We sell servo drives to packaging machine builders, and they keep asking for a matching motor. I want a low-inertia AC servo motor for an axis that starts and stops all day. It has to give 6.55 N m held at standstill, 20.33 N m peak and 2.3 kW at 5000 rpm, from our drive on 400 to 480 V, in a 40 °C hall. Rotor inertia must stay under 0.0005 kg m². Belts pull on the shaft, so allow 600 N sideways at the middle of the shaft end and 20,000 hours at full speed. No brake: the drive cuts the torque and the axis coasts.

It bolts to the standard FF115 face: 95 j6 pilot up to 3 mm high, four 10 mm holes on a 115 mm circle, and a 19 k6 shaft, 40 mm long, with a 6 mm keyway and an M6 thread in the end. Bolts go in from the motor's side. Behind the machine's face there's 220 mm for the motor without its cable, whichever way that points, with 100 mm from the shaft axis to the highest point and a slot 120 mm wide. Keep it under 6 kg. Everything runs through one cable with an M23 quick-lock plug, and it must be able to leave forwards, backwards or to either side. The drive reads absolute position within a turn, 18 bits, over a two-wire digital link that also feeds 7 to 12 V at 150 mA. It wants the winding temperature over that same link.

IP50 will do for now, but some customers will want IP66 later, and I don't want a second body for them. We expect 10,000 a year. It's a mid-priced industrial product: cost matters, but a motor that stops a packaging line costs us the customer. Processes and suppliers are up to you.

---

**Torque in a 220 mm space**

Full power at 5000 rpm is 2300 / 524 = 4.4 N m, so standstill torque sizes the copper and peak torque sizes the magnets. A smaller motor behind a 3:1 gear would turn at 15,000 rpm and add backlash and wear. I drive the shaft directly, with permanent magnets on the rotor so that it carries no winding current.

Torque grows with rotor radius squared times length, and inertia with radius to the fourth. I settle on a rotor 51 mm over everything and 76.2 mm of magnet. The stall torque then asks for 6.55 / (2π × 0.0255² × 0.0762) = 21 kPa of shear in the gap, a reasonable level for a closed motor without a fan. A 60 mm rotor would need only 55 mm of length, but its inertia rises by (60/51)² to about 0.00058 kg m², over the limit. A 40 mm rotor needs 124 mm, which pushes the rear end from 175 to about 223 mm.

The stator has 12 slots and the rotor 8 poles. Each tooth carries its own coil, which keeps the coil ends short. The field alternates at 333 Hz at full speed, so the core is 218 sheets of 0.35 mm M270-35A. A coil has 43 turns of two 0.6 mm wires. Over their enamel the 86 wires fill 69% of the 44 mm² on each side of a tooth, and a 2.2 mm lane stays open for the winding needle. Four coils in series give 1.04 ohm a phase.

I estimate 1.08 N m per ampere hot. At 5000 rpm that is 1.08 × 524 / √3 = 326 V between lines before the winding's own drop, which leaves 74 V on a 400 V supply. The winding's inductance, the drive's drop and the stronger field of cold magnets all draw on that, and have to be worked out. Stall current is about 6.3 A, and the cold winding turns 3 × 6.3² × 1.04 = 124 W into heat, about 180 W when hot. Epoxy round the coils carries that to the housing.

**Keeping the rotor together and smooth**

Eight crowned NdFeB magnets sit in each of three rows, bonded to flats on sintered hubs. At 5000 rpm a 9.7 g magnet pulls outwards with 0.0097 × 0.023 × 524² = 61 N. Eight of them put 8 × 61 / 2π = 78 N into the band over their row, or 10 MPa in 0.3 mm of aramid and epoxy. The running gap outside the band is 0.5 mm.

Twelve slots and eight poles cog every 15 degrees, so the rows stand 5 degrees apart. Three different hubs would do it, but one hub with three keyways does it with a single press tool. The hubs are keyed and bonded with 0.03 mm of play, because a press fit would put hoop stress into a sintered part just where the keyways weaken it.

**Shaft and bearings**

The 600 N acts 34.5 mm ahead of the front bearing's middle, and the bearings stand 111.5 mm apart. The front one takes 600 × 146 / 111.5 = 786 N and the rear one 186 N. A 6304, rated at about 15.9 kN, gives (15,900 / 786)³ = 8300 million turns, or about 27,600 hours at 5000 rpm. A 6203, rated at about 9.6 kN, is ample behind: with its preload spring it carries 0.56 × 186 + 2.3 × 120 = 380 N, for about 54,000 hours. The shaft bends to 600 × 34.5 / 728 = 28 MPa at the front bearing's relief, or 85 MPa with a notch factor of 3, where 42CrMo4 endures about 350.

The front bearing locates the shaft. Its outer ring is bonded and wedged against a shoulder by a bevelled circlip, so it has no end play. The rear ring slides against a 120 N wave spring, since the shaft and housing grow by different amounts, and an O-ring in its seat keeps it from creeping round. Both are sealed, with C3 clearance because their inner rings are tight on the shaft and run warmer.

**A body that can be sealed later**

One cast pot for flange and housing would save a joint, but 3 degrees of inside draft over 120 mm leaves up to 6.3 mm a side to bore away. I saw the housing from a 6063 extrusion instead. Its corner channels come free with the section and give access to the mounting bolts, though the wall thins to 2.2 mm there. The flange is gravity die-cast in A356, which suits its thick ears. The end shield and rear cover are pressure die-cast in A380. At 10,000 a year the dies are worth having.

The stack is shrunk in with 0.1 mm on the diameter. Aluminium outgrows steel by 11.5 millionths a degree, so the grip is gone 0.1 / (89 × 11.5e-6) = 98 K above room temperature, near 120 °C. Two 4 mm pins through the wall into a notch in the stack hold the torque then: at peak each takes 20.33 / 0.0436 / 2 = 233 N, about 32 MPa in the notch, where steel yields above 300. Resin keyed into four pockets in the bore backs them up.

O-rings close both ends of the housing, the connector's foot and its swivel. A 1 mm silicone gasket, squeezed to 0.8 mm, closes the cover. Ahead of the front bearing I leave a 52 mm recess that takes a 20 × 52 × 7 shaft seal, so the sealed version needs no new casting. The seal goes in against the bearing's circlip, from 5 mm behind the face to 2 mm ahead of it, with a single lip pointing inwards. Such a lip touches in the inner half of the 7 mm, so 1.5 to 5 mm behind the face, and the shaft's 20 mm diameter runs there from 0.3 to 5.7 mm. Pointing outwards, the lip could hang over the relief. As the seal stands 2 mm ahead of the shaft's shoulder, a pulley on the sealed version must be fixed 3 mm short of that shoulder, or its hub rubs on the seal.

**One cable, and a cover that comes off**

The connector is a bought M23 angled receptacle that swivels through 325 degrees. I put it on the rear cover, beside the encoder. Soldering its leads to the winding would tie the cover to the stator for good, so the coils end in a ring-shaped wiring board. A three-pole socket on that board rises through a window in the shield. The cover then lifts off with its leads once two plugs and the earth lug are released.

The encoder is a bought 18-bit optical unit on a taper. It also reads a PT1000 bedded in the resin at the coil ends. The phase leads go round one side of the encoder and the two sleeved signal pairs round the other, with slack for the swivel.

**Putting it together**

The stack is bonded, lined, wound and soldered to its board, shrunk into the housing and potted. The rotor is built, banded, magnetised and balanced, then pressed into the front bearing in the flange and guided into the stator on a fixture. The shield follows, held by two M3 screws and a dowel of its own, so bearing preload and encoder zero survive when the cover is off. Encoder, leads, gasket and cover finish it. In service the encoder and connector can be changed from the rear. The board is potted to the winding and both to the housing, so all three are replaced together, and the coils' solder joints lie open whenever the shield is off.

**Check against the brief**

- Stall torque: to be tested. I estimate 6.8 N m at 6.3 A; the winding's temperature in a 40 °C hall decides it, and that depends on the machine plate as a heat sink. The plate's size has to be agreed and the temperature worked out first.
- Peak torque: to be tested. I estimate 20.6 N m at 23 A, only about 1% over the target.
- 2.3 kW at 5000 rpm on 400 V: to be tested, including iron loss.
- Inertia: met. A solid cylinder of the rotor's size gives ½ × 1.31 kg × 0.0252² = 0.00042 kg m², and the rest of the shaft adds about 0.00001, against 0.0005 allowed.
- 600 N for 20,000 hours: met for bearing fatigue, at about 27,600 hours; grease life to be tested.
- FF115 face and pilot: met, with four 10 mm holes on 115 mm, a 2.8 mm pilot drawn at 95.000 mm, inside j6, and bolts reached from behind.
- Shaft end: met, 40 mm long with its keyway and thread, and drawn at 19.012 mm, inside k6. The 20 mm shoulder is flush with the face, so 38 mm of 19 k6 seat and the usual 2 mm relief make up the 40 mm. A shoulder 3 mm ahead of the face would give the seal more to run on, but leave only 35 mm of seat.
- Length: met. The body ends at 175 mm, and the connector turned backwards reaches 194 of the 220 mm.
- Height and width: met, at 87.7 of 100 mm over the connector's collar and 100.4 of 120 mm.
- Mass: met by estimate, at 5.3 of 6 kg.
- One M23 cable, leaving any of four ways: met, as it swivels from -125 to 200 degrees, with forwards at 0.
- No brake: met, none is fitted.
- Position and temperature over the two-wire link: met by the bought encoder and the PT1000.
- IP50, and IP66 with the seal added: to be tested, above all the shaft seal, as water jets strike the back of its lip.
- Cost: not costed. Quotes for dies, bought parts and labour are needed before release.

The weakest detail is the cover's ears, which have only 1.0 to 1.35 mm of metal outside each screw hole. That keeps them within the body's outline, and the cover's pilot takes side loads, but the point stays open. Either the ears grow outwards, for which the flange's width leaves 1.6 mm a side, or the stress under the screw heads has to be worked out.

design.py (build123d, millimetres) builds the pieces and their assembly, and ends with product, the parts list, where each made piece names the folder of its shop programs. Its other words: bodies: what moves as one, the first standing still; joins: how the copies of a body hold; joints: a tree, each at 0 in the pose drawn; holds_by: the pair that keeps a setting, or hand, or load; flexible: thin and springy; stops: copies that meet at the end of a range; cables: drawn only; order: each copy with the way it comes from, and how far; show: about six seconds of the product at work; stands: false if it is held, hung or bolted down; mounted: what a wall, door or bench holds; part_of: the larger machine; in_place: wound, tied or threaded where it sits; yearly: how many are made in a year; spec: the ratings, loads, sizes and flows of such a product; drives: what moves each axis; tools: tool points with their payload. Part 1 of 2:

FILE: design.py
"""Low-inertia AC servo motor: 115 mm bolt circle, 6.55 N m at stall, 5000 rpm, one M23 connector.

The pieces are drawn in the motor's frame: z runs along the shaft from the mounting face to the
rear, +y points to the connector. MOTOR lays that frame on its side.
"""
from functools import cache
from math import cos, pi, radians, sin, tan

from build123d import *


# Mounting face, IEC 60072 flange FF115
FLANGE_SQ, FLANGE_T, FLANGE_CORNER_R, FLANGE_EDGE_R = 98.3, 10.2, 5, 0.8
BOLT_CIRCLE, BOLT_HOLE_D = 115, 10
PILOT_D, PILOT_H = 95, 2.8
RECESS_CHAMFER = 1.3
BOSS_R, BOSS_BLEND_R = 5.2, 4
SCREW_OUT, SCREW_ALONG = 45, 26  # the body screws, from the axis and along a side
COUNTERBORE_D, COUNTERBORE_H = 7.5, 4.6
AXIS_H = SCREW_OUT + BOSS_R

# Shop standards
DRAFT_OUT, DRAFT_IN = 1.5, 3
LEAD_IN = 0.5
SPIGOT_PLAY = 0.04
M3_CLEAR, M4_CLEAR = 3.4, 4.5
TAP_DRILL, RUN_OUT = {3: 2.5, 4: 3.3, 6: 5}, {3: 1.5, 4: 2.1, 6: 3}  # a blind hole is drilled three pitches past its thread
CORD, GROOVE_W, GROOVE_H, GROOVE_LAND = 1.5, 2.1, 1.15, 1.5  # O-rings and their grooves

# Bearings: bore, outside, width, the inner ring's shoulder and the balls
FRONT_SIZES = FRONT_BORE, FRONT_OD, FRONT_W, FRONT_LAND, FRONT_BALL = 20, 52, 15, 30.3, 9.5  # ISO 15 size 6304
REAR_SIZES = REAR_BORE, REAR_OD, REAR_W, REAR_LAND, REAR_BALL = 17, 40, 12, 24.4, 6.7  # ISO 15 size 6203
FRONT_BEARING_Z, REAR_BEARING_Z = 7, 120
BEARING_GRIP, SEAT_PLAY = 0.012, 0.02  # the front outer ring is bonded in its seat, the rear one slides
CREEP_GROOVE_H = 1.3  # for the O-ring that keeps the sliding ring from turning
SEAL_T, SEAL_RIM = 1.2, 3.5
BORE_CLIP_D, BORE_CLIP_T, BORE_CLIP_BEVEL = 55, 2, 15  # bevelled circlip 52 x 2, as seated
BORE_GROOVE_D, BORE_GROOVE_END = 56, FRONT_BEARING_Z + 0.3  # room for the clip to wedge on until the bearing is tight
SHAFT_CLIP_T, SHAFT_GROOVE_D, SHAFT_GROOVE_W = 1.2, 19, 1.3  # DIN 471, 20 x 1.2
SPRING_OD, SPRING_ID, SPRING_T, SPRING_H, SPRING_WAVES = 39.8, 33.1, 0.46, 2, 3

# Back of the flange
FRONT_HUB_D, FRONT_HUB_END, FRONT_SHOULDER_D = 60, 25, 45
FRONT_SPIGOT_D, SPIGOT_H, SPIGOT_WALL = 86.5, 5, 3.5
POCKET_Z, RIB_T, RIB_TOP, RIBS = 1.5, 3, 9, 8

# Stator housing
BODY_SQ, HOUSING_L = 97.6, 120
HALF = BODY_SQ / 2
CHANNEL, CHANNEL_R, SHOULDER_R, RIB_EDGE_R = 31, 7, 4.5, 1.5
LAND, FLUTE_EDGE, FLUTE_H, FLUTE_FLOOR = 10, 21.5, 3.2, (16.5, 19.3)
BODY_SCREW_L, BODY_THREAD_L = 16, 12.5
SHIELD_Z = FLANGE_T + HOUSING_L

# Stator: 12 slots
STATOR_OD, STATOR_BORE, SHRINK_FIT = 89, 52, 0.1
SHEET_T, SHEETS, STACK_Z = 0.35, 218, 36
STACK_L = SHEET_T * SHEETS
STACK_END = STACK_Z + STACK_L
SLOTS = 12
SLOT_ANGLE = 360 / SLOTS
TOOTH_W, TOOTH_ROOT, SLOT_FLOOR, SLOT_R = 7.5, 27.7, 39.8, 0.5
SLOT_MOUTH, MOUTH_END = 2.6, 26.8
PEG_AT, PEG_L, PEG_W, PEG_H, PEG_PLAY = 39.6, 3.6, 1.6, 2.5, 0.1
STATOR_PIN_D, STATOR_PIN_L, STATOR_PINS = 4, 6, (97, 107)  # through the wall under the nameplate: they clock the stack and take its torque when hot
NOTCH_W, NOTCH_FLOOR = STATOR_PIN_D + 0.1, 42.5
LOCKS, LOCK_D, LOCK_W, LOCK_DEPTH = 4, 25, 6, 2  # pockets in the housing that the potting fills, behind the stack
LOCK_R, LOCK_Z = (STATOR_OD - LOCK_D) / 2 + LOCK_DEPTH, STACK_END + 1.5

# Winding: a needle 1.7 wide lays two 0.6 wires, one after the other; 0.67 over the enamel, they take 69% of a coil's 44 mm2
WIRE_D, STRANDS, TURNS, COIL_OHMS, NEEDLE_LANE = 0.6, 2, 43, 0.26, 2.2
LINER_T, LINER_LIP, LINER_PROUD = 0.25, 2.2, 3  # the liner laps the insulators at both ends of the stack
LINER_L, LINER_PLAY = STACK_L + 2 * LINER_PROUD, 0.05
COIL_CLEAR = LINER_T + LINER_PLAY
COIL_IN, COIL_OUT, COIL_WINDOW = TOOTH_ROOT + COIL_CLEAR, SLOT_FLOOR - COIL_CLEAR, TOOTH_W + 2 * COIL_CLEAR
COIL_END_D, COIL_END_X, COIL_END_Y, COIL_END_PROUD = 1.9, 3, 37, 0.7
SADDLE_H, SADDLE_R, SADDLE_WALL, CHEEK_DRAFT = 4.8, 1.75, 1.6, 1
INNER_CHEEK_W, INNER_CHEEK_H, OUTER_CHEEK_W, CHEEK_H, CHEEK_T = 9.8, 8.5, 18.8, 11, 1.8
POTTING_SKIN = 0.7
SENSOR_D, SENSOR_L, SENSOR_R, SENSOR_ANGLE = 3, 4.5, 31, 315  # over its sleeves; no track comes within 5.5 of its hole

# Wiring board and its power socket
BOARD_OD, BOARD_ID, BOARD_T = 82, 53, 1.6
BOARD_Z = STACK_END + CHEEK_H
WIRE_HOLE_D, SENSOR_HOLE_D = 2.1, 3.2
SOCKET_Y, SOCKET_W, SOCKET_T, SOCKET_H, SOCKET_FLOOR, SOCKET_PITCH = -32, 23.6, 8, 14, 4, 7.5
SOCKET_TAIL_D, SOCKET_TAIL_L = 1.9, 2.4
SOCKET_TAILS = {"U": -SOCKET_PITCH, "V": 0, "W": SOCKET_PITCH}
POWER_PLUG_SIZES = POWER_PLUG_W, POWER_PLUG_H, POWER_PLUG_L = 21, 4.8, 17

# Rotor: 8 poles in three skewed rows
POLES, ROWS, ROW_L, SKEW = 8, 3, 25.4, 5
HUB_BORE, HUB_PLAY, HUB_FLAT, HUB_RIB_R = 24, 0.03, 21, 23.2  # keyed and bonded, so that the sintered hubs carry no hoop stress
HUB_KEYWAYS = (0, 135 - SKEW, 225 + SKEW)  # one hub serves all rows: each row takes another keyway
MAGNET_W, MAGNET_H, MAGNET_EDGE, MAGNET_PLAY = 15.4, 4.2, 1.4, 0.1
ROTOR_D, BAND_T, BAND_LAP, RING_T = 2 * (HUB_FLAT + MAGNET_H), 0.3, 3, 5
ROTOR_END = STACK_Z + ROWS * ROW_L
ROTOR_KEY_L, KEY_ABOVE = 80, 2.8
BALANCE_D, BALANCE_R, BALANCE_HOLES, BALANCE_STEP = 5.5, 20, 4, 25  # holes in each ring that offset the key's weight

# Shaft
SHAFT_D, SHAFT_L, SHAFT_STEP_Z, TIP_CHAMFER = 19, 40, 0, 0.8
KEY_W, KEYWAY_H, KEYWAY_L = 6, 3.5, 32  # DIN 6885
TIP_THREAD, TIP_THREAD_L, TIP_CENTRE_D = 6, 16, 9  # DIN 332 centre hole
RELIEF_W, RELIEF_H = 2, 0.25
COLLAR_D, REAR_COLLAR_D, TAIL_D, TAIL_Z = 28, 22, 14, 140
CONE_D, CONE_L, CONE_TAPER, TAIL_THREAD_L = 8, 7.5, 1 / 3, 19  # the encoder's 1 in 3 taper
KEY_ANGLE = -5

# End shield
SHIELD_T, SHIELD_DRAFT = 4, 2
SHIELD_RIM_R = STATOR_OD / 2 - 2.8  # inside the spigot, over 3 mm from the board's live pads
REAR_HUB_D, REAR_HUB_START, REAR_HUB_END, REAR_HUB_HOLE = 48, -10.7, 7.3, 26
REAR_SEAT_END = REAR_BEARING_Z - SHIELD_Z + REAR_W + SPRING_H
CREEP_RING_Z = REAR_BEARING_Z - SHIELD_Z + REAR_W / 2
COVER_PILOT_D, COVER_PILOT_H, COVER_PILOT_WALL = 86, 3.2, 2.2
SHIELD_SCREW_X, SHIELD_SCREW_Y, SHIELD_SCREW_L, SHIELD_THREAD_L = 24.5, 42.5, 10, 9  # sunk under the gasket
SHIELD_SINK_D, SHIELD_SINK_H = 6.2, 2
DOWEL_D, DOWEL_L, DOWEL_IN = 3, 10, 6.5
DOWEL_GRIP, DOWEL_PLAY = 0.02, 0.02  # the dowel plugs its hole through the shield, and slips in the housing
WINDOW_PLAY = 0.7  # round the power socket
GROMMET_SEAT, GROMMET_NECK, GROMMET_BARB, GROMMET_FLANGE, GROMMET_LIP, GROMMET_BORE = 8, 8.4, 9, 10, 1.2, 2.2
POST_R, POST_D, POST_TOP, POST_THREAD_L = 25, 7.5, 11, 6.5
EARTH_R, EARTH_ANGLE, EARTH_D = 32, 230, 9
GASKET_T, GASKET_GAP, GASKET_INSET, GASKET_BORE = 1, 0.8, 0.25, COVER_PILOT_D + 0.2  # 50 Shore A
COVER_SEAT_H = COVER_PILOT_H - GASKET_GAP + 0.3
STOP_X, STOP_Y = 41.3, 22.3  # the inner corner of the stop under each ear, which sets the gasket's squeeze

# Rear cover: a quarter of its outline as (x, y, corner radius), at the joint and at the far end
COVER_Z = SHIELD_Z + SHIELD_T + GASKET_GAP
COVER_L, COVER_END_T, COVER_EDGE_R, EAR_T = 40, 3.2, 2, 4
COVER_FRONT = [(31, HALF, 4.5), (31, 31.4, 6.5), (38.3, 30, 1.5), (38.3, 19.3, 6.5), (HALF, 19.3, 2.5)]
COVER_REAR = [(27.3, 46.6, 6.5), (27.7, 31.2, 9), (35, 25.7, 2.5), (35.6, 17.2, 8), (44.5, 13.7, 3.5)]
PANEL_FRONT, PANEL_REAR, PANEL_L, PANEL_H = 26.2, 20.6, 37, 0.25
ROOM_FRONT = [(27.5, 45, 2), (27.5, 28.5, 6), (34.8, 27, 2), (34.8, 15.8, 7), (45.3, 15.8, 2)]
ROOM_REAR = [(24.3, 43.2, 3), (24.3, 28.5, 8), (32, 24.5, 2), (32.3, 13.5, 8), (41.4, 12, 1.5)]
EAR_FRONT = [(36.8, 16.5, 0.5), (48.6, 16.5, 0.5), (48.6, 30.8, 1.5), (38.5, 30.8, 1), (36.8, 30, 0.5)]
EAR_DRAFT, PAD_BLEND_R = 5, 1.2
SWIVEL_Z, PAD_Y, PAD_SQ, PAD_R, PAD_H, PAD_DRAFT, PAD_HOLE_D = 155, 50, 28.6, 3, 3.6, 8, 17
PAD_HOLE_L, PAD_THREAD_L, PAD_RIB_W, PAD_RIB_Y, PAD_RIB_Z = 11, 6.3, 6.4, 40.2, 5  # ribs keep the screws' holes blind

# Encoder
ENCODER_Z = SHIELD_Z + POST_TOP
ENCODER_D, ENCODER_L, ENCODER_PLATE_T, ENCODER_SHAFT_D = 36, 24, 0.4, 10
ENCODER_SCREW_L, ENCODER_SEAT = 35, 16.5
PLUG_Z, PLUG_H, PLUG_L, PLUG_IN, PLUG_BARB, PLUG_PLAY = 19, 3.6, 8, 13, 0.35, 0.06
DATA_PLUG_ANGLE, DATA_PLUG_SIZES = -40, (7, PLUG_H, PLUG_L)
SENSOR_PLUG_ANGLE, SENSOR_PLUG_SIZES = 20, (4.5, PLUG_H, PLUG_L)
LUG_T, LUG_L, LUG_ANGLE, WASHER_T = 0.8, 14, 125, 0.5

# M23 angled receptacle, in its own frame: z out from the pad, +x toward the mouth
FOOT_SQ, FOOT_T, FOOT_SEAT, FOOT_PITCH, FOOT_BORE, FOOT_SCREW_L = 28, 5, 2.5, 22.6, 16, 8
FOOT_SEAL_D, NECK_D, NECK_TOP, SWIVEL_PLAY = 20, 20, 14, 0.05
ELBOW_NECK_D, ELBOW_Z, ELBOW_R, ELBOW_FLAT, ELBOW_BORE = 25, 25, 12.9, 12, 19
ELBOW_FRONT, ELBOW_SHOULDER, ELBOW_BACK, ELBOW_SCREW_X = 20.3, -6.5, -16.8, -12.6
ELBOW_FLUTES = {30: 24, 41: 24.5, 53: 24.5, 66: 21}  # angle from the top, and length
FIELD_X, FIELD_L, FIELD_W, ARROW_X, ARROW_L, MARK_H = 1, 8.3, 12, 18.2, 3.2, 0.2
FOOT_CHAMFER = 0.8
COLLAR_END, BARREL_COLLAR_D, BARREL_D, BARREL_BORE, MOUTH_X = 23.5, 25.4, 21.3, 20.3, 38.7
THREAD_D, THREAD_X, THREAD_RIBS = 23, 25, 9  # M23 x 1, interrupted for the quick lock
INSERT_BACK, INSERT_FLOOR, PIN_CIRCLE_R, PIN_TAIL, PIN_TIP = 13, 26, 5.8, 11, 36.8
POWER_PINS, SIGNAL_PINS = {"U": -90, "PE": -30, "V": 30, "W": 90}, (180, 212)
SWIVEL_RANGE = (-125, 200)

LABEL_L, LABEL_W, LABEL_R, LABEL_T, LABEL_Z = 36, 18, 2, 0.15, 110

CORNER_SCREWS = [(i * SCREW_OUT, j * SCREW_ALONG) for i in (1, -1) for j in (1, -1)]
FLANGE_SCREWS = CORNER_SCREWS + [(y, x) for x, y in CORNER_SCREWS]
FOOT_SCREWS = [(i * FOOT_PITCH / 2, j * FOOT_PITCH / 2) for i in (1, -1) for j in (1, -1)]
BOLT_HOLES = [(i * BOLT_CIRCLE / 8 ** 0.5, j * BOLT_CIRCLE / 8 ** 0.5) for i in (1, -1) for j in (1, -1)]
POSTS = [(POST_R, 0), (-POST_R, 0)]
SHIELD_SCREWS, DOWEL = [(SHIELD_SCREW_X, SHIELD_SCREW_Y), (-SHIELD_SCREW_X, -SHIELD_SCREW_Y)], (SHIELD_SCREW_X, -SHIELD_SCREW_Y)
TEETH = [SLOT_ANGLE * k for k in range(SLOTS)]
UP = (Align.CENTER, Align.CENTER, Align.MIN)
DOWN = (Align.CENTER, Align.CENTER, Align.MAX)


def polar(radius, angle):
    return radius * cos(radians(angle)), radius * sin(radians(angle))


def turned_by(point, angle):
    c, s = polar(1, angle)
    return point[0] * c - point[1] * s, point[0] * s + point[1] * c


def slope(angle, run):
    return run * tan(radians(angle))


def outline(corners, plane=Plane.XY):
    """A face through corners, each (u, v) or (u, v, radius)."""
    edges, spans = [], []
    for k, (u, v, *radius) in enumerate(corners):
        here = Vector(u, v)
        back, ahead = ((Vector(*c[:2]) - here).normalized() for c in (corners[k - 1], corners[(k + 1) % len(corners)]))
        half = radians(back.get_angle(ahead)) / 2
        cut = radius[0] / tan(half) if radius else 0
        spans.append((here + back * cut, here + (back + ahead).normalized() * cut * tan(pi / 4 - half / 2) if cut else None, here + ahead * cut))
    for (_, _, last), (start, middle, end) in zip(spans[-1:] + spans, spans):
        edges.append(Edge.make_line(last, start))
        if middle is not None:
            edges.append(Edge.make_three_point_arc(start, middle, end))
    face = Face(Wire(edges))
    return plane * (face if face.normal_at().Z > 0 else -face)


def half_section(corners):
    """A face to revolve about z, from (r, z) corners."""
    return outline(corners, Plane.XZ)


def all_round(quarter):
    """The whole outline from the corners of its first quarter, which run from +y to +x."""
    half = quarter + [(x, -y, r) for x, y, r in reversed(quarter)]
    return half + [(-x, y, r) for x, y, r in reversed(half)]


def tapped(d, length):
    """A blind tapped hole below z = 0, to be taken away."""
    core, depth = TAP_DRILL[d] / 2, length + RUN_OUT[d]
    with BuildPart() as hole:
        revolve(half_section([(0, 0), (d / 2, 0), (d / 2, -length), (core, -length), (core, -depth), (0, -depth - slope(20, core))]))
    return hole.part


def reamed(d, length, play):
    """A blind dowel hole below z = 0, to be taken away."""
    r, core, depth = (d + play) / 2, d / 2 - 0.1, length + 1
    with BuildPart() as hole:
        revolve(half_section([(0, 0), (r, 0), (r, -length), (core, -length), (core, -depth), (0, -depth - slope(20, core))]))
    return hole.part


def spigot_side(d, root, way):
    """(r, z) corners up a spigot from its root: the O-ring's groove, then a lead-in."""
    r, tip = (d - SPIGOT_PLAY) / 2, root + way * SPIGOT_H
    near, far = root + way * GROOVE_LAND, root + way * (GROOVE_LAND + GROOVE_W)
    floor = d / 2 - GROOVE_H
    return [(r, root), (r, near), (floor, near), (floor, far), (r, far), (r, tip - way * LEAD_IN), (r - LEAD_IN, tip)]


# ---------------------------------------------------------------- frame

def flange_outline():
    with BuildSketch() as sketch:
        RectangleRounded(FLANGE_SQ, FLANGE_SQ, FLANGE_CORNER_R)
        with Locations(FLANGE_SCREWS):
            Circle(BOSS_R)
        fillet([v for v in sketch.vertices() if min(abs(v.X), abs(v.Y)) < SCREW_ALONG + BOSS_R], BOSS_BLEND_R)
    return sketch.sketch


def flange_plate():
    with BuildPart() as plate:
        extrude(flange_outline(), FLANGE_T)
        draft(plate.faces().filter_by(Plane.XY, reverse=True), Plane.XY, DRAFT_OUT)
        fillet(plate.edges().group_by(Axis.Z)[-1], FLANGE_EDGE_R)
    return plate.part


def flange_pockets():
    """The room between the bearing hub and the spigot, parted by ribs."""
    hub, rim = FRONT_HUB_D / 2, FRONT_SPIGOT_D / 2 - SPIGOT_WALL
    spigot_top, top, root = FLANGE_T + SPIGOT_H, FRONT_HUB_END + 2, RIB_T / 2 + slope(DRAFT_IN, RIB_TOP)
    with BuildPart() as pockets:
        revolve(half_section([(hub, top), (hub + slope(DRAFT_OUT, top - POCKET_Z), POCKET_Z, 1.5),
                              (rim - slope(DRAFT_IN, spigot_top - POCKET_Z), POCKET_Z, 1.5), (rim + slope(DRAFT_IN, top - spigot_top), top)]))
        section = outline([(-root - 3, 0), (root + 3, 0), (root + 3, POCKET_Z - 0.1), (root, POCKET_Z - 0.1, 2), (RIB_T / 2, RIB_TOP, 1),
                           (-RIB_T / 2, RIB_TOP, 1), (-root, POCKET_Z - 0.1, 2), (-root - 3, POCKET_Z - 0.1)], Plane.YZ.offset(hub - 1))
        rib = extrude(section, rim - hub + 2, mode=Mode.PRIVATE)
        with PolarLocations(0, RIBS):
            add(rib, mode=Mode.SUBTRACT)
    return pockets.part


def clip_bevel(r):
    """(r, z) on the slope that the bore circlip and its groove share."""
    return r, FRONT_BEARING_Z - BORE_CLIP_T + slope(BORE_CLIP_BEVEL, r - FRONT_OD / 2)


def flange_bore():
    """(r, z) corners through the flange: seal recess, circlip groove, bearing seat and shoulder."""
    r, groove = (FRONT_OD + SEAT_PLAY) / 2, BORE_GROOVE_D / 2
    shoulder = FRONT_BEARING_Z + FRONT_W
    return [(r + RECESS_CHAMFER, -PILOT_H), (r, RECESS_CHAMFER - PILOT_H), clip_bevel(r), clip_bevel(groove),
            (groove, BORE_GROOVE_END), (r, BORE_GROOVE_END), (r, shoulder), (FRONT_SHOULDER_D / 2, shoulder),
            (FRONT_SHOULDER_D / 2, FRONT_HUB_END)]


def make_front_flange():
    pilot = PILOT_D / 2
    with BuildPart() as flange:
        add(flange_plate())
        revolve(half_section([(0, -PILOT_H), (pilot - LEAD_IN, -PILOT_H), (pilot, LEAD_IN - PILOT_H), (pilot, 0), (0, 0)]))
        revolve(half_section([(0, FLANGE_T), *spigot_side(FRONT_SPIGOT_D, FLANGE_T, 1), (0, FLANGE_T + SPIGOT_H)]))
        Cylinder(FRONT_HUB_D / 2 + 2, FRONT_HUB_END, align=UP)
        add(flange_pockets(), mode=Mode.SUBTRACT)
        revolve(half_section([(0, -PILOT_H), *flange_bore(), (0, FRONT_HUB_END)]), mode=Mode.SUBTRACT)
        with Locations((0, 0, FLANGE_T)), Locations(BOLT_HOLES):
            CounterSinkHole(BOLT_HOLE_D / 2, BOLT_HOLE_D / 2 + LEAD_IN, counter_sink_angle=90)
        with Locations(Plane.XY.reverse()), Locations(FLANGE_SCREWS):
            CounterBoreHole(M4_CLEAR / 2, COUNTERBORE_D / 2, COUNTERBORE_H)
    return flange.part


def body_corners(inset=0):
    """The first quarter of the body's outline with its corner channel, in which a mounting bolt is reached."""
    side, wall = HALF - inset, CHANNEL - inset
    return [(wall, side, SHOULDER_R), (wall, wall, CHANNEL_R), (side, wall, RIB_EDGE_R)]


def housing_corners():
    floor = HALF - FLUTE_H
    return all_round(body_corners() + [(HALF, FLUTE_EDGE, 1), (floor, FLUTE_FLOOR[1], 1), (floor, FLUTE_FLOOR[0], 1.5), (HALF, LAND, 1.5)])


def housing_bore():
    """(r, z) corners through the housing: the flange's seat, the shoulder and the stator's seat."""
    front, rear, shoulder = FRONT_SPIGOT_D / 2, STATOR_OD / 2, STACK_Z - FLANGE_T
    return [(front + LEAD_IN, 0), (front, 2 * LEAD_IN), (front, shoulder), (rear, shoulder), (rear, HOUSING_L - 2 * LEAD_IN), (rear + LEAD_IN, HOUSING_L)]


def make_stator_housing():
    hole, shield_hole, dowel_hole = tapped(4, BODY_THREAD_L), tapped(3, SHIELD_THREAD_L), reamed(DOWEL_D, DOWEL_IN, DOWEL_PLAY)
    with BuildPart() as housing:
        extrude(outline(housing_corners()), HOUSING_L, dir=(0, 0, 1))
        revolve(half_section([(0, 0), *housing_bore(), (0, HOUSING_L)]), mode=Mode.SUBTRACT)
        with Locations((0, 0, LOCK_Z - FLANGE_T)), PolarLocations(LOCK_R, LOCKS):
            Cylinder(LOCK_D / 2, LOCK_W, align=UP, mode=Mode.SUBTRACT)
        with Locations(Plane.XY.reverse()), Locations(FLANGE_SCREWS):
            add(hole, mode=Mode.SUBTRACT)
        with Locations((0, 0, HOUSING_L)):
            for places, cut in ((CORNER_SCREWS, hole), (SHIELD_SCREWS, shield_hole), ([DOWEL], dowel_hole)):
                with Locations(places):
                    add(cut, mode=Mode.SUBTRACT)
        with Locations([Pos(-HALF, 0, z - FLANGE_T) * Rot(Y=-90) for z in STATOR_PINS]):
            Hole(STATOR_PIN_D / 2, STATOR_PIN_L)
    return housing.part


def shield_windows():
    """The window for the power socket and the hole for the sensor's lead; both widen toward the rear."""
    start = slope(DRAFT_IN, 1)
    with BuildPart() as windows:
        with BuildSketch(Plane.XY.offset(-1)):
            with Locations((0, SOCKET_Y)):
                RectangleRounded(SOCKET_W + 2 * (WINDOW_PLAY - start), SOCKET_T + 2 * (WINDOW_PLAY - start), 1.5)
            with Locations(polar(SENSOR_R, SENSOR_ANGLE)):
                Circle(GROMMET_SEAT / 2 - start)
        extrude(amount=SHIELD_T + 2, taper=-DRAFT_IN)
    return windows.part


def shield_plate(stock=0):
    with BuildPart() as plate:
        extrude(outline(all_round(body_corners()), Plane.XY.offset(-stock)), SHIELD_T + 2 * stock)
        draft(plate.faces().filter_by(Plane.XY, reverse=True), Plane.XY, SHIELD_DRAFT)
    return plate.part


def shield_section(stock=0):
    """(r, z) corners of the end shield's cast faces inside the spigot and inside the pilot; stock lies on the rims."""
    hub, rim, lip = REAR_HUB_D / 2, SHIELD_RIM_R, COVER_PILOT_D / 2 - COVER_PILOT_WALL
    front = [(0, REAR_HUB_START - stock), (hub - slope(DRAFT_IN, stock), REAR_HUB_START - stock), (hub + slope(DRAFT_IN, -REAR_HUB_START), 0, 1.5),
             (rim - slope(DRAFT_IN, SPIGOT_H), 0, 1), (rim + slope(DRAFT_IN, stock), -SPIGOT_H - stock)]
    rear = [(lip + slope(DRAFT_IN, stock), SHIELD_T + COVER_PILOT_H + stock), (lip - slope(DRAFT_IN, COVER_PILOT_H), SHIELD_T, 1),
            (hub + slope(DRAFT_IN, REAR_HUB_END - SHIELD_T), SHIELD_T, 1.5), (hub, REAR_HUB_END, 1), (0, REAR_HUB_END)]
    return front, rear


def shield_bore():
    r = (REAR_OD + SEAT_PLAY) / 2
    return [(r + LEAD_IN, REAR_HUB_START), (r, REAR_HUB_START + LEAD_IN), (r, REAR_SEAT_END), (REAR_HUB_HOLE / 2, REAR_SEAT_END), (REAR_HUB_HOLE / 2, REAR_HUB_END)]


def shield_posts(stock=0):
    """The encoder's two posts and the earth boss."""
    height = POST_TOP + stock - 1
    with BuildPart() as posts:
        for places, d in ((POSTS, POST_D), ([polar(EARTH_R, EARTH_ANGLE)], EARTH_D)):
            with Locations((0, 0, 1)), Locations(places):
                Cone(d / 2 + slope(DRAFT_IN, POST_TOP - 1), d / 2 - slope(DRAFT_IN, stock), height, align=UP)
    return posts.part


def make_end_shield():
    front, rear = shield_section()
    pilot, top, post_hole = (COVER_PILOT_D - SPIGOT_PLAY) / 2, SHIELD_T + COVER_PILOT_H, tapped(3, POST_THREAD_L)
    with BuildPart() as shield:
        add(shield_plate())
        revolve(half_section([*front, *reversed(spigot_side(STATOR_OD, 0, -1)), (pilot, SHIELD_T), (pilot, top - LEAD_IN), (pilot - LEAD_IN, top), *rear]))
        add(shield_posts())
        revolve(half_section([(0, REAR_HUB_START), *shield_bore(), (0, REAR_HUB_END)]), mode=Mode.SUBTRACT)
        with Locations((0, 0, CREEP_RING_Z)):
            Cylinder(REAR_OD / 2 + CREEP_GROOVE_H, GROOVE_W, mode=Mode.SUBTRACT)
        add(shield_windows(), mode=Mode.SUBTRACT)
        with Locations(CORNER_SCREWS):
            Hole(M4_CLEAR / 2)
        with Locations((0, 0, SHIELD_T)), Locations(SHIELD_SCREWS):
            CounterBoreHole(M3_CLEAR / 2, SHIELD_SINK_D / 2, SHIELD_SINK_H)
        with Locations(DOWEL):
            Hole((DOWEL_D - DOWEL_GRIP) / 2)
        with Locations((0, 0, POST_TOP)):
            with Locations(POSTS):
                add(post_hole, mode=Mode.SUBTRACT)
            with Locations(polar(EARTH_R, EARTH_ANGLE)):
                Hole(2, POST_TOP)
    return shield.part


def make_lead_grommet():
    """Slit on one side, it goes round the sensor's lead once the plug has passed the shield."""
    bore, neck, flange, top = GROMMET_BORE / 2, GROMMET_NECK / 2, GROMMET_FLANGE / 2, SHIELD_T + GROMMET_LIP
    with BuildPart() as grommet:
        revolve(half_section([(bore, -GROMMET_LIP), (GROMMET_SEAT / 2 - 0.1, -GROMMET_LIP), (GROMMET_BARB / 2, 0), (neck, 0),
                              (neck, SHIELD_T), (flange, SHIELD_T), (flange, top), (bore, top)]))
        Box(GROMMET_FLANGE, 0.1, 3 * top, align=(Align.MIN, Align.CENTER, Align.CENTER), mode=Mode.SUBTRACT)
    return grommet.part


def gasket_corners():
    """The body's outline, cut back round the four stops."""
    *corner, (side, wall, _) = body_corners(GASKET_INSET)
    x, y = STOP_X - GASKET_INSET, STOP_Y - GASKET_INSET
    return all_round(corner + [(x, wall, 1), (x, y, 0.5), (side, y, 0.5)])


def make_cover_gasket():
    with BuildPart() as gasket:
        extrude(outline(gasket_corners()), GASKET_T, dir=(0, 0, 1))
        Hole(GASKET_BORE / 2)
    return gasket.part


@cache
def cover_skin():
    """The tapering, scalloped outside of the cover, with the four ears for its screws and the raised panel round the pad."""
    with BuildPart() as skin:
        loft([outline(all_round(COVER_FRONT)), outline(all_round(COVER_REAR), Plane.XY.offset(COVER_L))], ruled=True)
        fillet(skin.edges().group_by(Axis.Z)[-1], COVER_EDGE_R)
        ear = extrude(outline(EAR_FRONT), EAR_T, taper=EAR_DRAFT, mode=Mode.PRIVATE)
        with PolarLocations(0, 2):
            add([ear, ear.mirror(Plane.XZ)])
        side = Plane(origin=(0, HALF, 0), x_dir=(-1, 0, 0), z_dir=(0, COVER_L, HALF - COVER_REAR[0][1]))
        extrude(outline([(-PANEL_FRONT, -1), (PANEL_FRONT, -1), (PANEL_REAR, PANEL_L, 4), (-PANEL_REAR, PANEL_L, 4)], side), PANEL_H, both=True)
        split(bisect_by=Plane.XY)
    return skin.part


@cache
def cover_room():
    with BuildPart() as room:
        loft([outline(all_round(ROOM_FRONT)), outline(all_round(ROOM_REAR), Plane.XY.offset(COVER_L - COVER_END_T))], ruled=True)
        fillet(room.edges().group_by(Axis.Z)[-1], 1)
        for x in (FOOT_PITCH / 2, -FOOT_PITCH / 2):
            with BuildSketch(Plane.XY.offset(PAD_RIB_Z)), Locations((x, PAD_RIB_Y)):
                RectangleRounded(PAD_RIB_W, 12, 2, align=(Align.CENTER, Align.MIN))
            extrude(amount=COVER_L - PAD_RIB_Z, taper=-1, mode=Mode.SUBTRACT)
    return room.part


def pad_plane(y=PAD_Y):
    """The connector's frame, as it lies on the cover."""
    return Plane(origin=(0, y, SWIVEL_Z - COVER_Z), x_dir=(0, 0, -1), z_dir=(0, 1, 0))


def cover_outside(stock=0):
    """The skin with the connector's pad, which blends into the panel; stock lies on the pad."""
    skin, grow = cover_skin(), slope(PAD_DRAFT, PAD_H)
    with BuildPart() as outside:
        add(skin)
        with BuildSketch(pad_plane(PAD_Y - PAD_H)):
            RectangleRounded(PAD_SQ + 2 * grow, PAD_SQ + 2 * grow, PAD_R + grow)
        extrude(amount=PAD_H + stock, taper=PAD_DRAFT)
        panel = max((face for face in outside.faces() if face.inner_wires()), key=lambda face: face.center().Y)
        fillet(panel.inner_wires()[0].edges(), PAD_BLEND_R)
    return outside.part


def make_rear_cover():
    seat, depth, screw_hole = COVER_PILOT_D / 2, COVER_SEAT_H, tapped(3, PAD_THREAD_L)
    with BuildPart() as cover:
        add(cover_outside())
        add(cover_room(), mode=Mode.SUBTRACT)
        revolve(half_section([(0, 0), (seat + 0.3, 0), (seat, 0.3), (seat, depth), (0, depth)]), mode=Mode.SUBTRACT)
        with BuildSketch():
            add(outline(EAR_FRONT))
            with Locations((STOP_X, STOP_Y)):
                Rectangle(HALF, HALF, align=Align.MIN, mode=Mode.INTERSECT)
            mirror(about=Plane.XZ)
            mirror(about=Plane.YZ)
        extrude(amount=GASKET_GAP, dir=(0, 0, -1))
        with Locations((0, 0, EAR_T)), Locations(CORNER_SCREWS):
            Hole(M4_CLEAR / 2, EAR_T + GASKET_GAP)
        with Locations(pad_plane()):
            CounterSinkHole(PAD_HOLE_D / 2, PAD_HOLE_D / 2 + LEAD_IN, PAD_HOLE_L, 90)
            with Locations(FOOT_SCREWS):
                add(screw_hole, mode=Mode.SUBTRACT)
    return cover.part


def make_warning_label():
    with BuildPart() as label:
        with BuildSketch():
            RectangleRounded(LABEL_L, LABEL_W, LABEL_R)
        extrude(amount=LABEL_T)
    return label.part


# ---------------------------------------------------------------- stator

def slot_side(inset=0):
    """The tooth's root and the floor's corner on the +x side of the slot that lies along +y."""
    flank = -TOOTH_W / 2 - inset
    return [turned_by((flank, y), -SLOT_ANGLE / 2) for y in (TOOTH_ROOT, SLOT_FLOOR - inset)]


def slot_wall():
    """The wall of a slot from lip to lip, which the liner follows."""
    side = [(SLOT_MOUTH / 2, MOUTH_END), *slot_side()]
    return side + [(0, SLOT_FLOOR / cos(radians(SLOT_ANGLE / 2)))] + [(-x, y) for x, y in reversed(side)]


def slot_corners():
    lip, *wall, other_lip = slot_wall()
    inside = STATOR_BORE / 2 - 1.5
    return [(lip[0], inside, 0.3), (*lip, 0.3), *[(*c, SLOT_R) for c in wall], (*other_lip, 0.3), (other_lip[0], inside, 0.3)]


def notch_corners():
    """The notch for the stator's pins, behind the tooth at -x."""
    outside, side = -STATOR_OD / 2 - 0.5, NOTCH_W / 2
    return [(outside, -side, 0.2), (-NOTCH_FLOOR, -side, 0.2), (-NOTCH_FLOOR, side, 0.2), (outside, side, 0.2)]


def lamination_face():
    slot, notch = outline(slot_corners()), outline(notch_corners())
    with BuildSketch() as sheet:
        Circle((STATOR_OD + SHRINK_FIT) / 2)
        Circle(STATOR_BORE / 2, mode=Mode.SUBTRACT)
        with PolarLocations(0, SLOTS, SLOT_ANGLE / 2):
            add(slot, mode=Mode.SUBTRACT)
        with PolarLocations(PEG_AT, SLOTS):
            SlotOverall(PEG_L + PEG_PLAY, PEG_W + PEG_PLAY, mode=Mode.SUBTRACT)
        add(notch, mode=Mode.SUBTRACT)
    return sheet.sketch


def make_stator_lamination():
    with BuildPart() as lamination:
        extrude(lamination_face(), SHEET_T, dir=(0, 0, 1))
    return lamination.part


def liner_corners():
    """The outer face of the liner: the slot's wall, stopping short of the mouth."""
    lip, root, *rest, _ = slot_wall()
    start = Vector(root) + (Vector(lip) - Vector(root)).normalized() * LINER_LIP
    return [(start.X, start.Y), root, *rest, (-start.X, start.Y)]


def make_slot_liner():
    with BuildPart() as liner:
        with BuildSketch():
            with BuildLine():
                FilletPolyline(liner_corners(), radius=SLOT_R)
                offset(amount=LINER_T, side=Side.LEFT)
            make_face()
        extrude(amount=LINER_L, dir=(0, 0, 1))
    return liner.part


def inner_cheek_corners():
    """The inner cheek lies on the tooth's tip, just inside the liners' lips."""
    lip_x, lip_y = turned_by((SLOT_MOUTH / 2, MOUTH_END), SLOT_ANGLE / 2)
    root, side, bore = TOOTH_W / 2 - LINER_PLAY, INNER_CHEEK_W / 2, STATOR_BORE / 2
    edge = TOOTH_ROOT + (lip_y - TOOTH_ROOT) * (side - root) / (-lip_x - TOOTH_W / 2)
    half = [(1.5, bore), (side, bore - 0.45), (side, edge), (root, TOOTH_ROOT)]
    return half + [(-x, y) for x, y in reversed(half)]


def insulator_body(angle):
    """A saddle as wide as the tooth, which stands between the liners' ends, and a cheek at each end of it."""
    side, lean = TOOTH_W / 2 - LINER_PLAY, slope(angle, SADDLE_H)
    saddle = outline([(-side, 0), (side, 0), (side - lean, SADDLE_H, SADDLE_R), (lean - side, SADDLE_H, SADDLE_R)], Plane.XZ.offset(0.5 - TOOTH_ROOT))
    with BuildPart() as body:
        extrude(saddle, SLOT_FLOOR - TOOTH_ROOT + 1, dir=(0, 1, 0))
        extrude(outline(inner_cheek_corners()), INNER_CHEEK_H, taper=angle)
        with BuildSketch(), Locations((0, SLOT_FLOOR + CHEEK_T / 2)):
            Rectangle(OUTER_CHEEK_W, CHEEK_T)
        extrude(amount=CHEEK_H, taper=angle)
    return body.part


def make_tooth_insulator():
    start, end = TOOTH_ROOT + 0.5, PEG_AT - PEG_L / 2 - 0.3
    with BuildPart() as insulator:
        add(insulator_body(CHEEK_DRAFT))
        with BuildSketch(), Locations((0, (start + end) / 2)):
            RectangleRounded(TOOTH_W - 2 * SADDLE_WALL, end - start, 1)
        extrude(amount=SADDLE_H - SADDLE_WALL, taper=2 * CHEEK_DRAFT, mode=Mode.SUBTRACT)
        with BuildSketch(), Locations((0, PEG_AT)):
            SlotOverall(PEG_L, PEG_W, rotation=90)
        extrude(amount=-PEG_H)
        chamfer(insulator.edges().group_by(Axis.Z)[0], 0.3)
    return insulator.part


def coil_half_width(y):
    return slope(SLOT_ANGLE / 2, y) - NEEDLE_LANE / 2 / cos(radians(SLOT_ANGLE / 2))


def coil_pack():
    """The outside of a coil; at both ends the wires, twisted, folded double and tinned, rise through the wiring board."""
    length, start = STACK_L + 2 * SADDLE_H, STACK_L + SADDLE_H + 1
    with BuildPart() as pack:
        for y in (COIL_IN, COIL_OUT):
            build = coil_half_width(y) - COIL_WINDOW / 2
            with BuildSketch(Plane.XZ.offset(-y)), Locations((0, STACK_L / 2)):
                RectangleRounded(COIL_WINDOW + 2 * build, length + 2 * build, SADDLE_R + build)
        loft(ruled=True)
        with Locations((COIL_END_X, COIL_END_Y, start), (-COIL_END_X, COIL_END_Y, start)):
            Cylinder(COIL_END_D / 2, STACK_L + CHEEK_H + BOARD_T + COIL_END_PROUD - start, align=UP)
    return pack.part


def make_coil():
    """Wound round a tooth and its two insulators; all twelve coils are wound in the same sense."""
    with BuildPart() as coil:
        add(coil_pack())
        with BuildSketch(Plane.XZ), Locations((0, STACK_L / 2)):
            RectangleRounded(COIL_WINDOW, STACK_L + 2 * SADDLE_H, SADDLE_R)
        extrude(amount=-STATOR_OD / 2, mode=Mode.SUBTRACT)
    return coil.part


def make_potting():
    """Epoxy round both coil ends, along the needle's lane in each slot and into the housing's pockets."""
    coil, insulator, bore = coil_pack(), insulator_body(0), STATOR_BORE / 2 + 0.1
    lane = [(NEEDLE_LANE / 2, bore), turned_by((-coil_half_width(COIL_OUT), COIL_OUT), -SLOT_ANGLE / 2)]
    bar = extrude(outline(lane + [(-x, y) for x, y in reversed(lane)], Plane.XY.offset(-LINER_PROUD)), LINER_L)
    liner_room = extrude(outline(slot_wall(), Plane.XY.offset(-LINER_PROUD)), LINER_L)
    low, high = -INNER_CHEEK_H - POTTING_SKIN, -CHEEK_H - POTTING_SKIN
    with BuildPart() as potting:
        revolve(half_section([(0, 0), (0, low), (FRONT_HUB_D / 2 + 1.5, low), (COIL_OUT - 1, high), (FRONT_SPIGOT_D / 2, high), (FRONT_SPIGOT_D / 2, 0)]))
        with Locations((0, 0, LOCK_Z - STACK_Z)), PolarLocations(LOCK_R, LOCKS):
            Cylinder(LOCK_D / 2, LOCK_W, align=UP)
        with Locations((0, 0, STACK_L)):
            Cylinder(STATOR_OD / 2, CHEEK_H, align=UP)
            with Locations((*polar(SENSOR_R, SENSOR_ANGLE), CHEEK_H)):
                Hole(SENSOR_D / 2, SENSOR_L)
            with Locations([(x, SOCKET_Y, CHEEK_H) for x in SOCKET_TAILS.values()]):
                Hole(SOCKET_TAIL_D / 2, SOCKET_TAIL_L - BOARD_T)
        Hole(bore)
        with PolarLocations(0, SLOTS):
            add([insulator.rotate(Axis.Y, 180), insulator.moved(Pos(Z=STACK_L))], mode=Mode.SUBTRACT)
            add(coil, mode=Mode.SUBTRACT)
        with PolarLocations(0, SLOTS, SLOT_ANGLE / 2):
            add(liner_room, mode=Mode.SUBTRACT)
            add(bar)
    return potting.part


def on_tooth(tooth, x, y):
    """A point beside the centre line of the tooth at that angle."""
    return turned_by((x, y), tooth - 90)


def make_wiring_board():
    with BuildPart() as board:
        with BuildSketch():
            Circle(BOARD_OD / 2)
            Circle(BOARD_ID / 2, mode=Mode.SUBTRACT)
        extrude(amount=BOARD_T)
        with Locations([on_tooth(tooth, side * COIL_END_X, COIL_END_Y) for tooth in TEETH for side in (1, -1)]):
            Hole(WIRE_HOLE_D / 2)
        with Locations([(x, SOCKET_Y) for x in SOCKET_TAILS.values()]):
            Hole(WIRE_HOLE_D / 2)
        with Locations(polar(SENSOR_R, SENSOR_ANGLE)):
            Hole(SENSOR_HOLE_D / 2)
    return board.part


def make_thermistor():
    with BuildPart() as bead:
        Cylinder(SENSOR_D / 2, SENSOR_L, align=DOWN)
    return bead.part


# ---------------------------------------------------------------- rotor

def shaft_seats():
    """The ground seats, from the tip to the tail: diameter, start and end."""
    ring_z = STACK_Z - RING_T
    return [(SHAFT_D + BEARING_GRIP, -SHAFT_L, SHAFT_STEP_Z - RELIEF_W),
            (FRONT_BORE + BEARING_GRIP, SHAFT_STEP_Z, FRONT_BEARING_Z + FRONT_W - RELIEF_W),
            (HUB_BORE - HUB_PLAY, ring_z + RELIEF_W, ROTOR_END + RING_T + LEAD_IN),
            (REAR_BORE + BEARING_GRIP, REAR_BEARING_Z + RELIEF_W, REAR_BEARING_Z + REAR_W + LEAD_IN)]


def shaft_reliefs():
    """The grooves beside the ground shoulders, and the circlip's: diameter, start and end."""
    tip, front, hub, rear = shaft_seats()
    return [(SHAFT_D - 2 * RELIEF_H, tip[2], tip[2] + RELIEF_W),
            (SHAFT_GROOVE_D, FRONT_BEARING_Z - SHAFT_GROOVE_W, FRONT_BEARING_Z),
            (FRONT_BORE - 2 * RELIEF_H, front[2], front[2] + RELIEF_W),
            (HUB_BORE - 2 * RELIEF_H, hub[1] - RELIEF_W, hub[1]),
            (REAR_BORE - 2 * RELIEF_H, rear[1] - RELIEF_W, rear[1])]


def shaft_profile(stock=0):
    """(r, z) corners from the tip to the collar, and from the collar to the tail; stock lies on the seats."""
    (tip, _, _), (front, step, _), (hub, _, hub_end), (rear, _, rear_end) = [(d / 2 + stock, a, b) for d, a, b in shaft_seats()]
    collar, collar_z, ring_z, c = COLLAR_D / 2, FRONT_BEARING_Z + FRONT_W, STACK_Z - RING_T, LEAD_IN
    return ([(tip - TIP_CHAMFER - stock, -SHAFT_L), (tip, TIP_CHAMFER + stock - SHAFT_L), (tip, step), (front - 0.3 - stock, step), (front, step + 0.3 + stock),
             (front, collar_z), (collar - c, collar_z), (collar, collar_z + c)],
            [(collar, ring_z - c), (collar - c, ring_z), (hub, ring_z), (hub, hub_end - c - stock), (hub - c - stock, hub_end), (REAR_COLLAR_D / 2, hub_end),
             (REAR_COLLAR_D / 2, REAR_BEARING_Z), (rear, REAR_BEARING_Z), (rear, rear_end - c - stock), (rear - c - stock, rear_end), (TAIL_D / 2, rear_end),
             (TAIL_D / 2, TAIL_Z - c), (TAIL_D / 2 - c, TAIL_Z)])


def make_shaft():
    front, rear = shaft_profile()
    cone_floor, tip_hole, tail_hole = TAIL_Z - CONE_L, tapped(TIP_THREAD, TIP_THREAD_L), tapped(4, TAIL_THREAD_L)
    with BuildPart() as shaft:
        revolve(half_section([(0, -SHAFT_L), *front, *rear, (CONE_D / 2, TAIL_Z), ((CONE_D - CONE_L * CONE_TAPER) / 2, cone_floor), (0, cone_floor)]))
        for d, start, end in shaft_reliefs():
            revolve(half_section([(d / 2, start), (COLLAR_D, start), (COLLAR_D, end), (d / 2, end)]), mode=Mode.SUBTRACT)
        with Locations(Plane.XY.offset(-SHAFT_L).reverse()):
            CounterSinkHole(TIP_THREAD / 2, TIP_CENTRE_D / 2, TIP_THREAD_L, 60)
            add(tip_hole, mode=Mode.SUBTRACT)
        with Locations((0, 0, TAIL_Z)):
            add(tail_hole, mode=Mode.SUBTRACT)
        for d, middle, length in ((SHAFT_D, -SHAFT_L, 2 * KEYWAY_L), (HUB_BORE, (STACK_Z + ROTOR_END) / 2, ROTOR_KEY_L)):
            with BuildSketch(Plane.XZ.offset(KEYWAY_H - d / 2)), Locations((0, middle)):
                SlotOverall(length, KEY_W, rotation=90)
            extrude(amount=-KEY_W, mode=Mode.SUBTRACT)
    return shaft.part


def make_rotor_key():
    with BuildPart() as key:
        with BuildSketch(Plane.XZ):
            SlotOverall(ROTOR_KEY_L, KEY_W, rotation=90)
        extrude(amount=-KEY_W)
    return key.part


def hub_outline():
    """Eight flats for the magnets, with a locating rib between each two."""
    with BuildSketch() as sketch:
        Circle(HUB_RIB_R)
        with PolarLocations(HUB_FLAT, POLES):
            Rectangle(MAGNET_H, MAGNET_W + MAGNET_PLAY, align=(Align.MIN, Align.CENTER), mode=Mode.SUBTRACT)
        fillet([v for v in sketch.vertices() if Vector(v).length > HUB_RIB_R - 0.01], 0.3)
    return sketch.sketch


def hub_hole(bore, keyways=HUB_KEYWAYS):
    with BuildSketch() as sketch:
        Circle(bore / 2)
        with Locations([Rot(Z=a) for a in keyways]):
            RectangleRounded(KEY_W + 0.1, HUB_BORE / 2 + KEY_ABOVE, 0.25, align=(Align.CENTER, Align.MIN))
    return sketch.sketch

def bore_mouths(length):
    """The lead-in at each end of a bore for the shaft, to revolve."""
    r, wide = HUB_BORE / 2, HUB_BORE / 2 + LEAD_IN
    mouth = [(0, 0), (wide, 0), (r, LEAD_IN), (r - 1, LEAD_IN)]
    return half_section(mouth + [(u, length - z) for u, z in reversed(mouth)])


def make_rotor_hub(bore=HUB_BORE):
    with BuildPart() as hub:
        extrude(hub_outline(), ROW_L, dir=(0, 0, 1))
        extrude(hub_hole(bore), ROW_L, dir=(0, 0, 1), mode=Mode.SUBTRACT)
        revolve(bore_mouths(ROW_L), mode=Mode.SUBTRACT)
    return hub.part


def ring_holes(bore):
    with BuildSketch() as sketch:
        add(hub_hole(bore, [0]))
        with PolarLocations(BALANCE_R, BALANCE_HOLES, 90 - BALANCE_STEP * (BALANCE_HOLES - 1) / 2, BALANCE_STEP * BALANCE_HOLES):
            Circle(BALANCE_D / 2)
    return sketch.sketch


def make_balance_ring(bore=HUB_BORE):
    with BuildPart() as ring:
        Cylinder(ROTOR_D / 2, RING_T, align=UP)
        extrude(ring_holes(bore), RING_T, dir=(0, 0, 1), mode=Mode.SUBTRACT)
        revolve(bore_mouths(RING_T), mode=Mode.SUBTRACT)
    return ring.part


def make_magnet():
    side = MAGNET_W / 2
    with BuildPart() as magnet:
        with BuildSketch():
            with BuildLine():
                Polyline((MAGNET_EDGE, side), (0, side), (0, -side), (MAGNET_EDGE, -side))
                ThreePointArc((MAGNET_EDGE, -side), (MAGNET_H, 0), (MAGNET_EDGE, side))
            make_face()
        extrude(amount=ROW_L - MAGNET_PLAY, dir=(0, 0, 1))
    return magnet.part


def make_rotor_band():
    with BuildPart() as band:
        Cylinder(ROTOR_D / 2 + BAND_T, ROWS * ROW_L + 2 * BAND_LAP, align=UP)
        Hole(ROTOR_D / 2)
    return band.part


# ---------------------------------------------------------------- bearings, clips and seals

def make_inner_ring(bore, outside, width, land, ball):
    with BuildPart() as ring:
        revolve(half_section([(bore / 2, 0, 0.6), (land / 2, 0), (land / 2, width), (bore / 2, width, 0.6)]))
        with Locations((0, 0, width / 2)):
            Torus((bore + outside) / 4, ball / 2 + 0.02, mode=Mode.SUBTRACT)
    return ring.part


def make_outer_ring(bore, outside, width, land, ball, recess):
    """The outer ring with the room that the balls and their cage take."""
    r, rim, inside = outside / 2, outside / 2 - SEAL_RIM, land / 2 + 0.05
    with BuildPart() as ring:
        revolve(half_section([(inside, recess), (rim, recess), (rim, 0), (r, 0, 0.6), (r, width, 0.6), (rim, width), (rim, width - recess), (inside, width - recess)]))
        with Locations((0, 0, width / 2)):
            Torus((bore + outside) / 4, ball / 2)
    return ring.part


def make_bearing_seal():
    with BuildPart() as seal:
        Cylinder(FRONT_OD / 2 - SEAL_RIM, SEAL_T - 0.3, align=UP)
        Hole(FRONT_LAND / 2 + 0.05)
    return seal.part


def make_bore_circlip():
    """As seated: it springs out along its bevel and wedges the bearing against the shoulder."""
    r = BORE_CLIP_D / 2
    with BuildPart() as clip:
        with BuildSketch(Plane.XY.offset(FRONT_BEARING_Z)):
            Circle(r)
            with Locations((0, 1.2)):
                Circle(r - 3.5, mode=Mode.SUBTRACT)
            with PolarLocations(r - 4, 2, 72, 72):
                Circle(3)
                Circle(1.25, mode=Mode.SUBTRACT)
            Rectangle(10, r, align=(Align.CENTER, Align.MIN), mode=Mode.SUBTRACT)
        extrude(amount=-BORE_CLIP_T)
        revolve(half_section([clip_bevel(r - 3), clip_bevel(r + 1), (r + 1, 0)]), mode=Mode.SUBTRACT)
    return clip.part


def make_shaft_circlip():
    """DIN 471, as seated in its groove."""
    r = SHAFT_GROOVE_D / 2
    with BuildPart() as clip:
        with BuildSketch():
            with Locations((0, -0.6)):
                Circle(r + 2)
            with PolarLocations(r + 2.2, 2, 73, 68):
                Circle(2)
                Circle(1, mode=Mode.SUBTRACT)
            Circle(r, mode=Mode.SUBTRACT)
            Rectangle(3.4, 2 * r, align=(Align.CENTER, Align.MIN), mode=Mode.SUBTRACT)
        extrude(amount=-SHAFT_CLIP_T)
    return clip.part


def make_wave_spring():
    """As fitted; free it stands 5.1 high and it presses with 120 N."""
    rise, steps = (SPRING_H - SPRING_T) / 2, 12 * SPRING_WAVES
    rims = [Edge.make_spline([Vector(*polar(d / 2, 360 * k / steps), rise * (1 - cos(radians(360 * k * SPRING_WAVES / steps)))) for k in range(steps)], periodic=True)
            for d in (SPRING_OD, SPRING_ID)]
    with BuildPart() as spring:
        add(Solid.extrude(Face.make_surface_from_curves(*rims), (0, 0, SPRING_T)))
    return spring.part


def make_o_ring(bore):
    with BuildPart() as ring:
        Torus((bore + CORD) / 2, CORD / 2)
    return ring.part


def lobed_drive(across):
    """A six-lobed socket, by its size over the lobes."""
    with BuildSketch() as sketch:
        Circle(across / 2)
        with PolarLocations(0.55 * across, 6):
            Circle(0.18 * across, mode=Mode.SUBTRACT)
    return sketch.sketch


def make_cap_screw(d, length, lobed=False):
    """ISO 4762, or ISO 14579 with the six-lobed drive."""
    head_d, key = {3: (5.5, 2.5), 4: (7, 3)}[d]
    with BuildPart() as screw:
        Cylinder(head_d / 2, d, align=UP)
        chamfer(screw.edges().sort_by(Axis.Z)[-1], 0.09 * d)
        Cylinder(d / 2, length, align=DOWN)
        chamfer(screw.edges().sort_by(Axis.Z)[0], 0.12 * d)
        with BuildSketch(Plane.XY.offset(d)):
            if lobed:
                add(lobed_drive(key + 0.3))
            else:
                RegularPolygon(key / 2, 6, major_radius=False)
        extrude(amount=-0.55 * d, mode=Mode.SUBTRACT)
    return screw.part


def make_button_screw(length):
    """ISO 7380, M3."""
    with BuildPart() as screw:
        with BuildSketch(Plane.XZ):
            with BuildLine():
                Polyline((1.15, 1.65), (0, 1.65), (0, -length), (1.15, -length), (1.5, 0.35 - length), (1.5, 0), (2.85, 0), (2.85, 0.25))
                RadiusArc((2.85, 0.25), (1.15, 1.65), -3.5)
            make_face()
        revolve()
        with BuildSketch(Plane.XY.offset(1.65)):
            RegularPolygon(1, 6, major_radius=False)
        extrude(amount=-1.1, mode=Mode.SUBTRACT)
    return screw.part


def make_dowel(d, length):
    """ISO 2338."""
    with BuildPart() as dowel:
        Cylinder(d / 2, length, align=UP)
        chamfer(dowel.edges().filter_by(GeomType.CIRCLE), 0.1 * d)
    return dowel.part


# ---------------------------------------------------------------- encoder, plugs and earth lug

def make_plug(width, height, length, play=0):
    """A plug along x from its nose, with the rib that keys it and the barb that locks it; with play, its socket."""
    floor, barb = -(height + play) / 2, 2.5 + play
    with BuildPart() as plug:
        with BuildSketch(Plane.YZ):
            Rectangle(width + play, height + play)
            with Locations((width / 5, height / 2)):
                Rectangle(1.2 + play, 1.4 + play)
        extrude(amount=length)
        extrude(outline([(1, floor), (barb, floor - PLUG_BARB), (barb, floor)], Plane.XZ), 1 + play, both=True)
    return plug.part


def encoder_socket(angle):
    """Where a plug's nose lies in the encoder."""
    return Rot(Z=angle) * Pos(PLUG_IN, 0, PLUG_Z)


SOCKET_SEAT = Plane(origin=(0, 0, SOCKET_FLOOR), x_dir=(0, 0, 1), z_dir=(0, 1, 0)).location


def make_power_socket():
    """It stands on the wiring board and rises through the end shield."""
    room = make_plug(*POWER_PLUG_SIZES, PLUG_PLAY).moved(SOCKET_SEAT)
    with BuildPart() as socket:
        with BuildSketch():
            RectangleRounded(SOCKET_W, SOCKET_T, 1)
        extrude(amount=SOCKET_H)
        add(room, mode=Mode.SUBTRACT)
        with BuildSketch(Plane.XY.offset(SOCKET_H)):
            Rectangle(POWER_PLUG_W + 2 * LEAD_IN, POWER_PLUG_H + 2 * LEAD_IN)
        extrude(amount=-2 * LEAD_IN, taper=30, mode=Mode.SUBTRACT)
        with Locations([(x, 0) for x in SOCKET_TAILS.values()]):
            Cylinder(SOCKET_TAIL_D / 2, SOCKET_TAIL_L, align=DOWN)
    return socket.part


def make_encoder_body():
    r, bore = ENCODER_D / 2, ENCODER_SHAFT_D / 2 + 0.04
    sockets = [make_plug(*sizes, PLUG_PLAY).moved(encoder_socket(angle))
               for sizes, angle in ((DATA_PLUG_SIZES, DATA_PLUG_ANGLE), (SENSOR_PLUG_SIZES, SENSOR_PLUG_ANGLE))]
    with BuildPart() as body:
        with BuildSketch():
            Circle(r + 1)
            SlotCenterToCenter(2 * POST_R, POST_D)
            Circle(r - 4, mode=Mode.SUBTRACT)
            with Locations(POSTS):
                Circle(M3_CLEAR / 2, mode=Mode.SUBTRACT)
        extrude(amount=ENCODER_PLATE_T)
        with PolarLocations(r - 2, 2, 90):
            Cylinder(1.8, 2, align=UP)
        revolve(half_section([(bore, 1.5), (r, 1.5), (r, 9), (r - 0.5, 9), (r - 0.5, 10), (r, 10), (r, ENCODER_L, 1.5), (9, ENCODER_L), (bore, ENCODER_L - 3)]))
        add(sockets, mode=Mode.SUBTRACT)
    return body.part


def make_encoder_shaft():
    mouth, seated = TAIL_Z - ENCODER_Z, CONE_L - 1
    with BuildPart() as shaft:
        revolve(half_section([(2.15, mouth - seated), ((CONE_D - seated * CONE_TAPER) / 2, mouth - seated), ((CONE_D + CONE_TAPER) / 2, mouth + 1),
                              (ENCODER_SHAFT_D / 2, mouth + 1), (ENCODER_SHAFT_D / 2, ENCODER_SEAT), (2.15, ENCODER_SEAT)]))
    return shaft.part


def make_earth_lug():
    with BuildPart() as lug:
        with BuildSketch():
            Circle(4)
            Rectangle(LUG_L - 4, 3, align=(Align.MIN, Align.CENTER))
            Circle(2.15, mode=Mode.SUBTRACT)
        extrude(amount=LUG_T)
        with BuildSketch(Plane.YZ.offset(LUG_L)), Locations((0, 1.9)):
            Circle(1.8)
        extrude(amount=-7)
    return lug.part


def make_earth_washer():
    """DIN 6798 A 4.3, pressed flat."""
    with BuildPart() as washer:
        with BuildSketch():
            Circle(4)
            Circle(2.15, mode=Mode.SUBTRACT)
            with PolarLocations(4, 11):
                Rectangle(2, 0.3, mode=Mode.SUBTRACT)
        extrude(amount=WASHER_T)
    return washer.part


# ---------------------------------------------------------------- connector

MOUTH_PLANE = Plane.YZ.shift_origin((0, 0, ELBOW_Z))
MOUTH_AXIS = Axis((0, 0, ELBOW_Z), (1, 0, 0))
STOP_ARC = (360 - SWIVEL_RANGE[1] + SWIVEL_RANGE[0]) / 2
STOP_H, SWIVEL_SEAL_Z = 1.6, 9.5


def along_mouth(corners):
    """A face to revolve about the mouth's axis, from (x, r) corners."""
    return outline([(x, ELBOW_Z + r, *rest) for x, r, *rest in corners], Plane.XZ)


def pin_place(angle):
    """(y, z) of a contact; the angle counts from the side that faces away from the motor."""
    out, across = polar(PIN_CIRCLE_R, angle)
    return -across, ELBOW_Z + out


def stop_lug(start, inner, outer, z):
    """One of the two lugs that end the swivel's travel."""
    section = outline([(inner, z), (outer, z), (outer, FOOT_T + STOP_H), (inner, FOOT_T + STOP_H)], Plane.XZ)
    with BuildPart() as lug:
        revolve(section.rotate(Axis.Z, start), Axis.Z, STOP_ARC)
    return lug.part
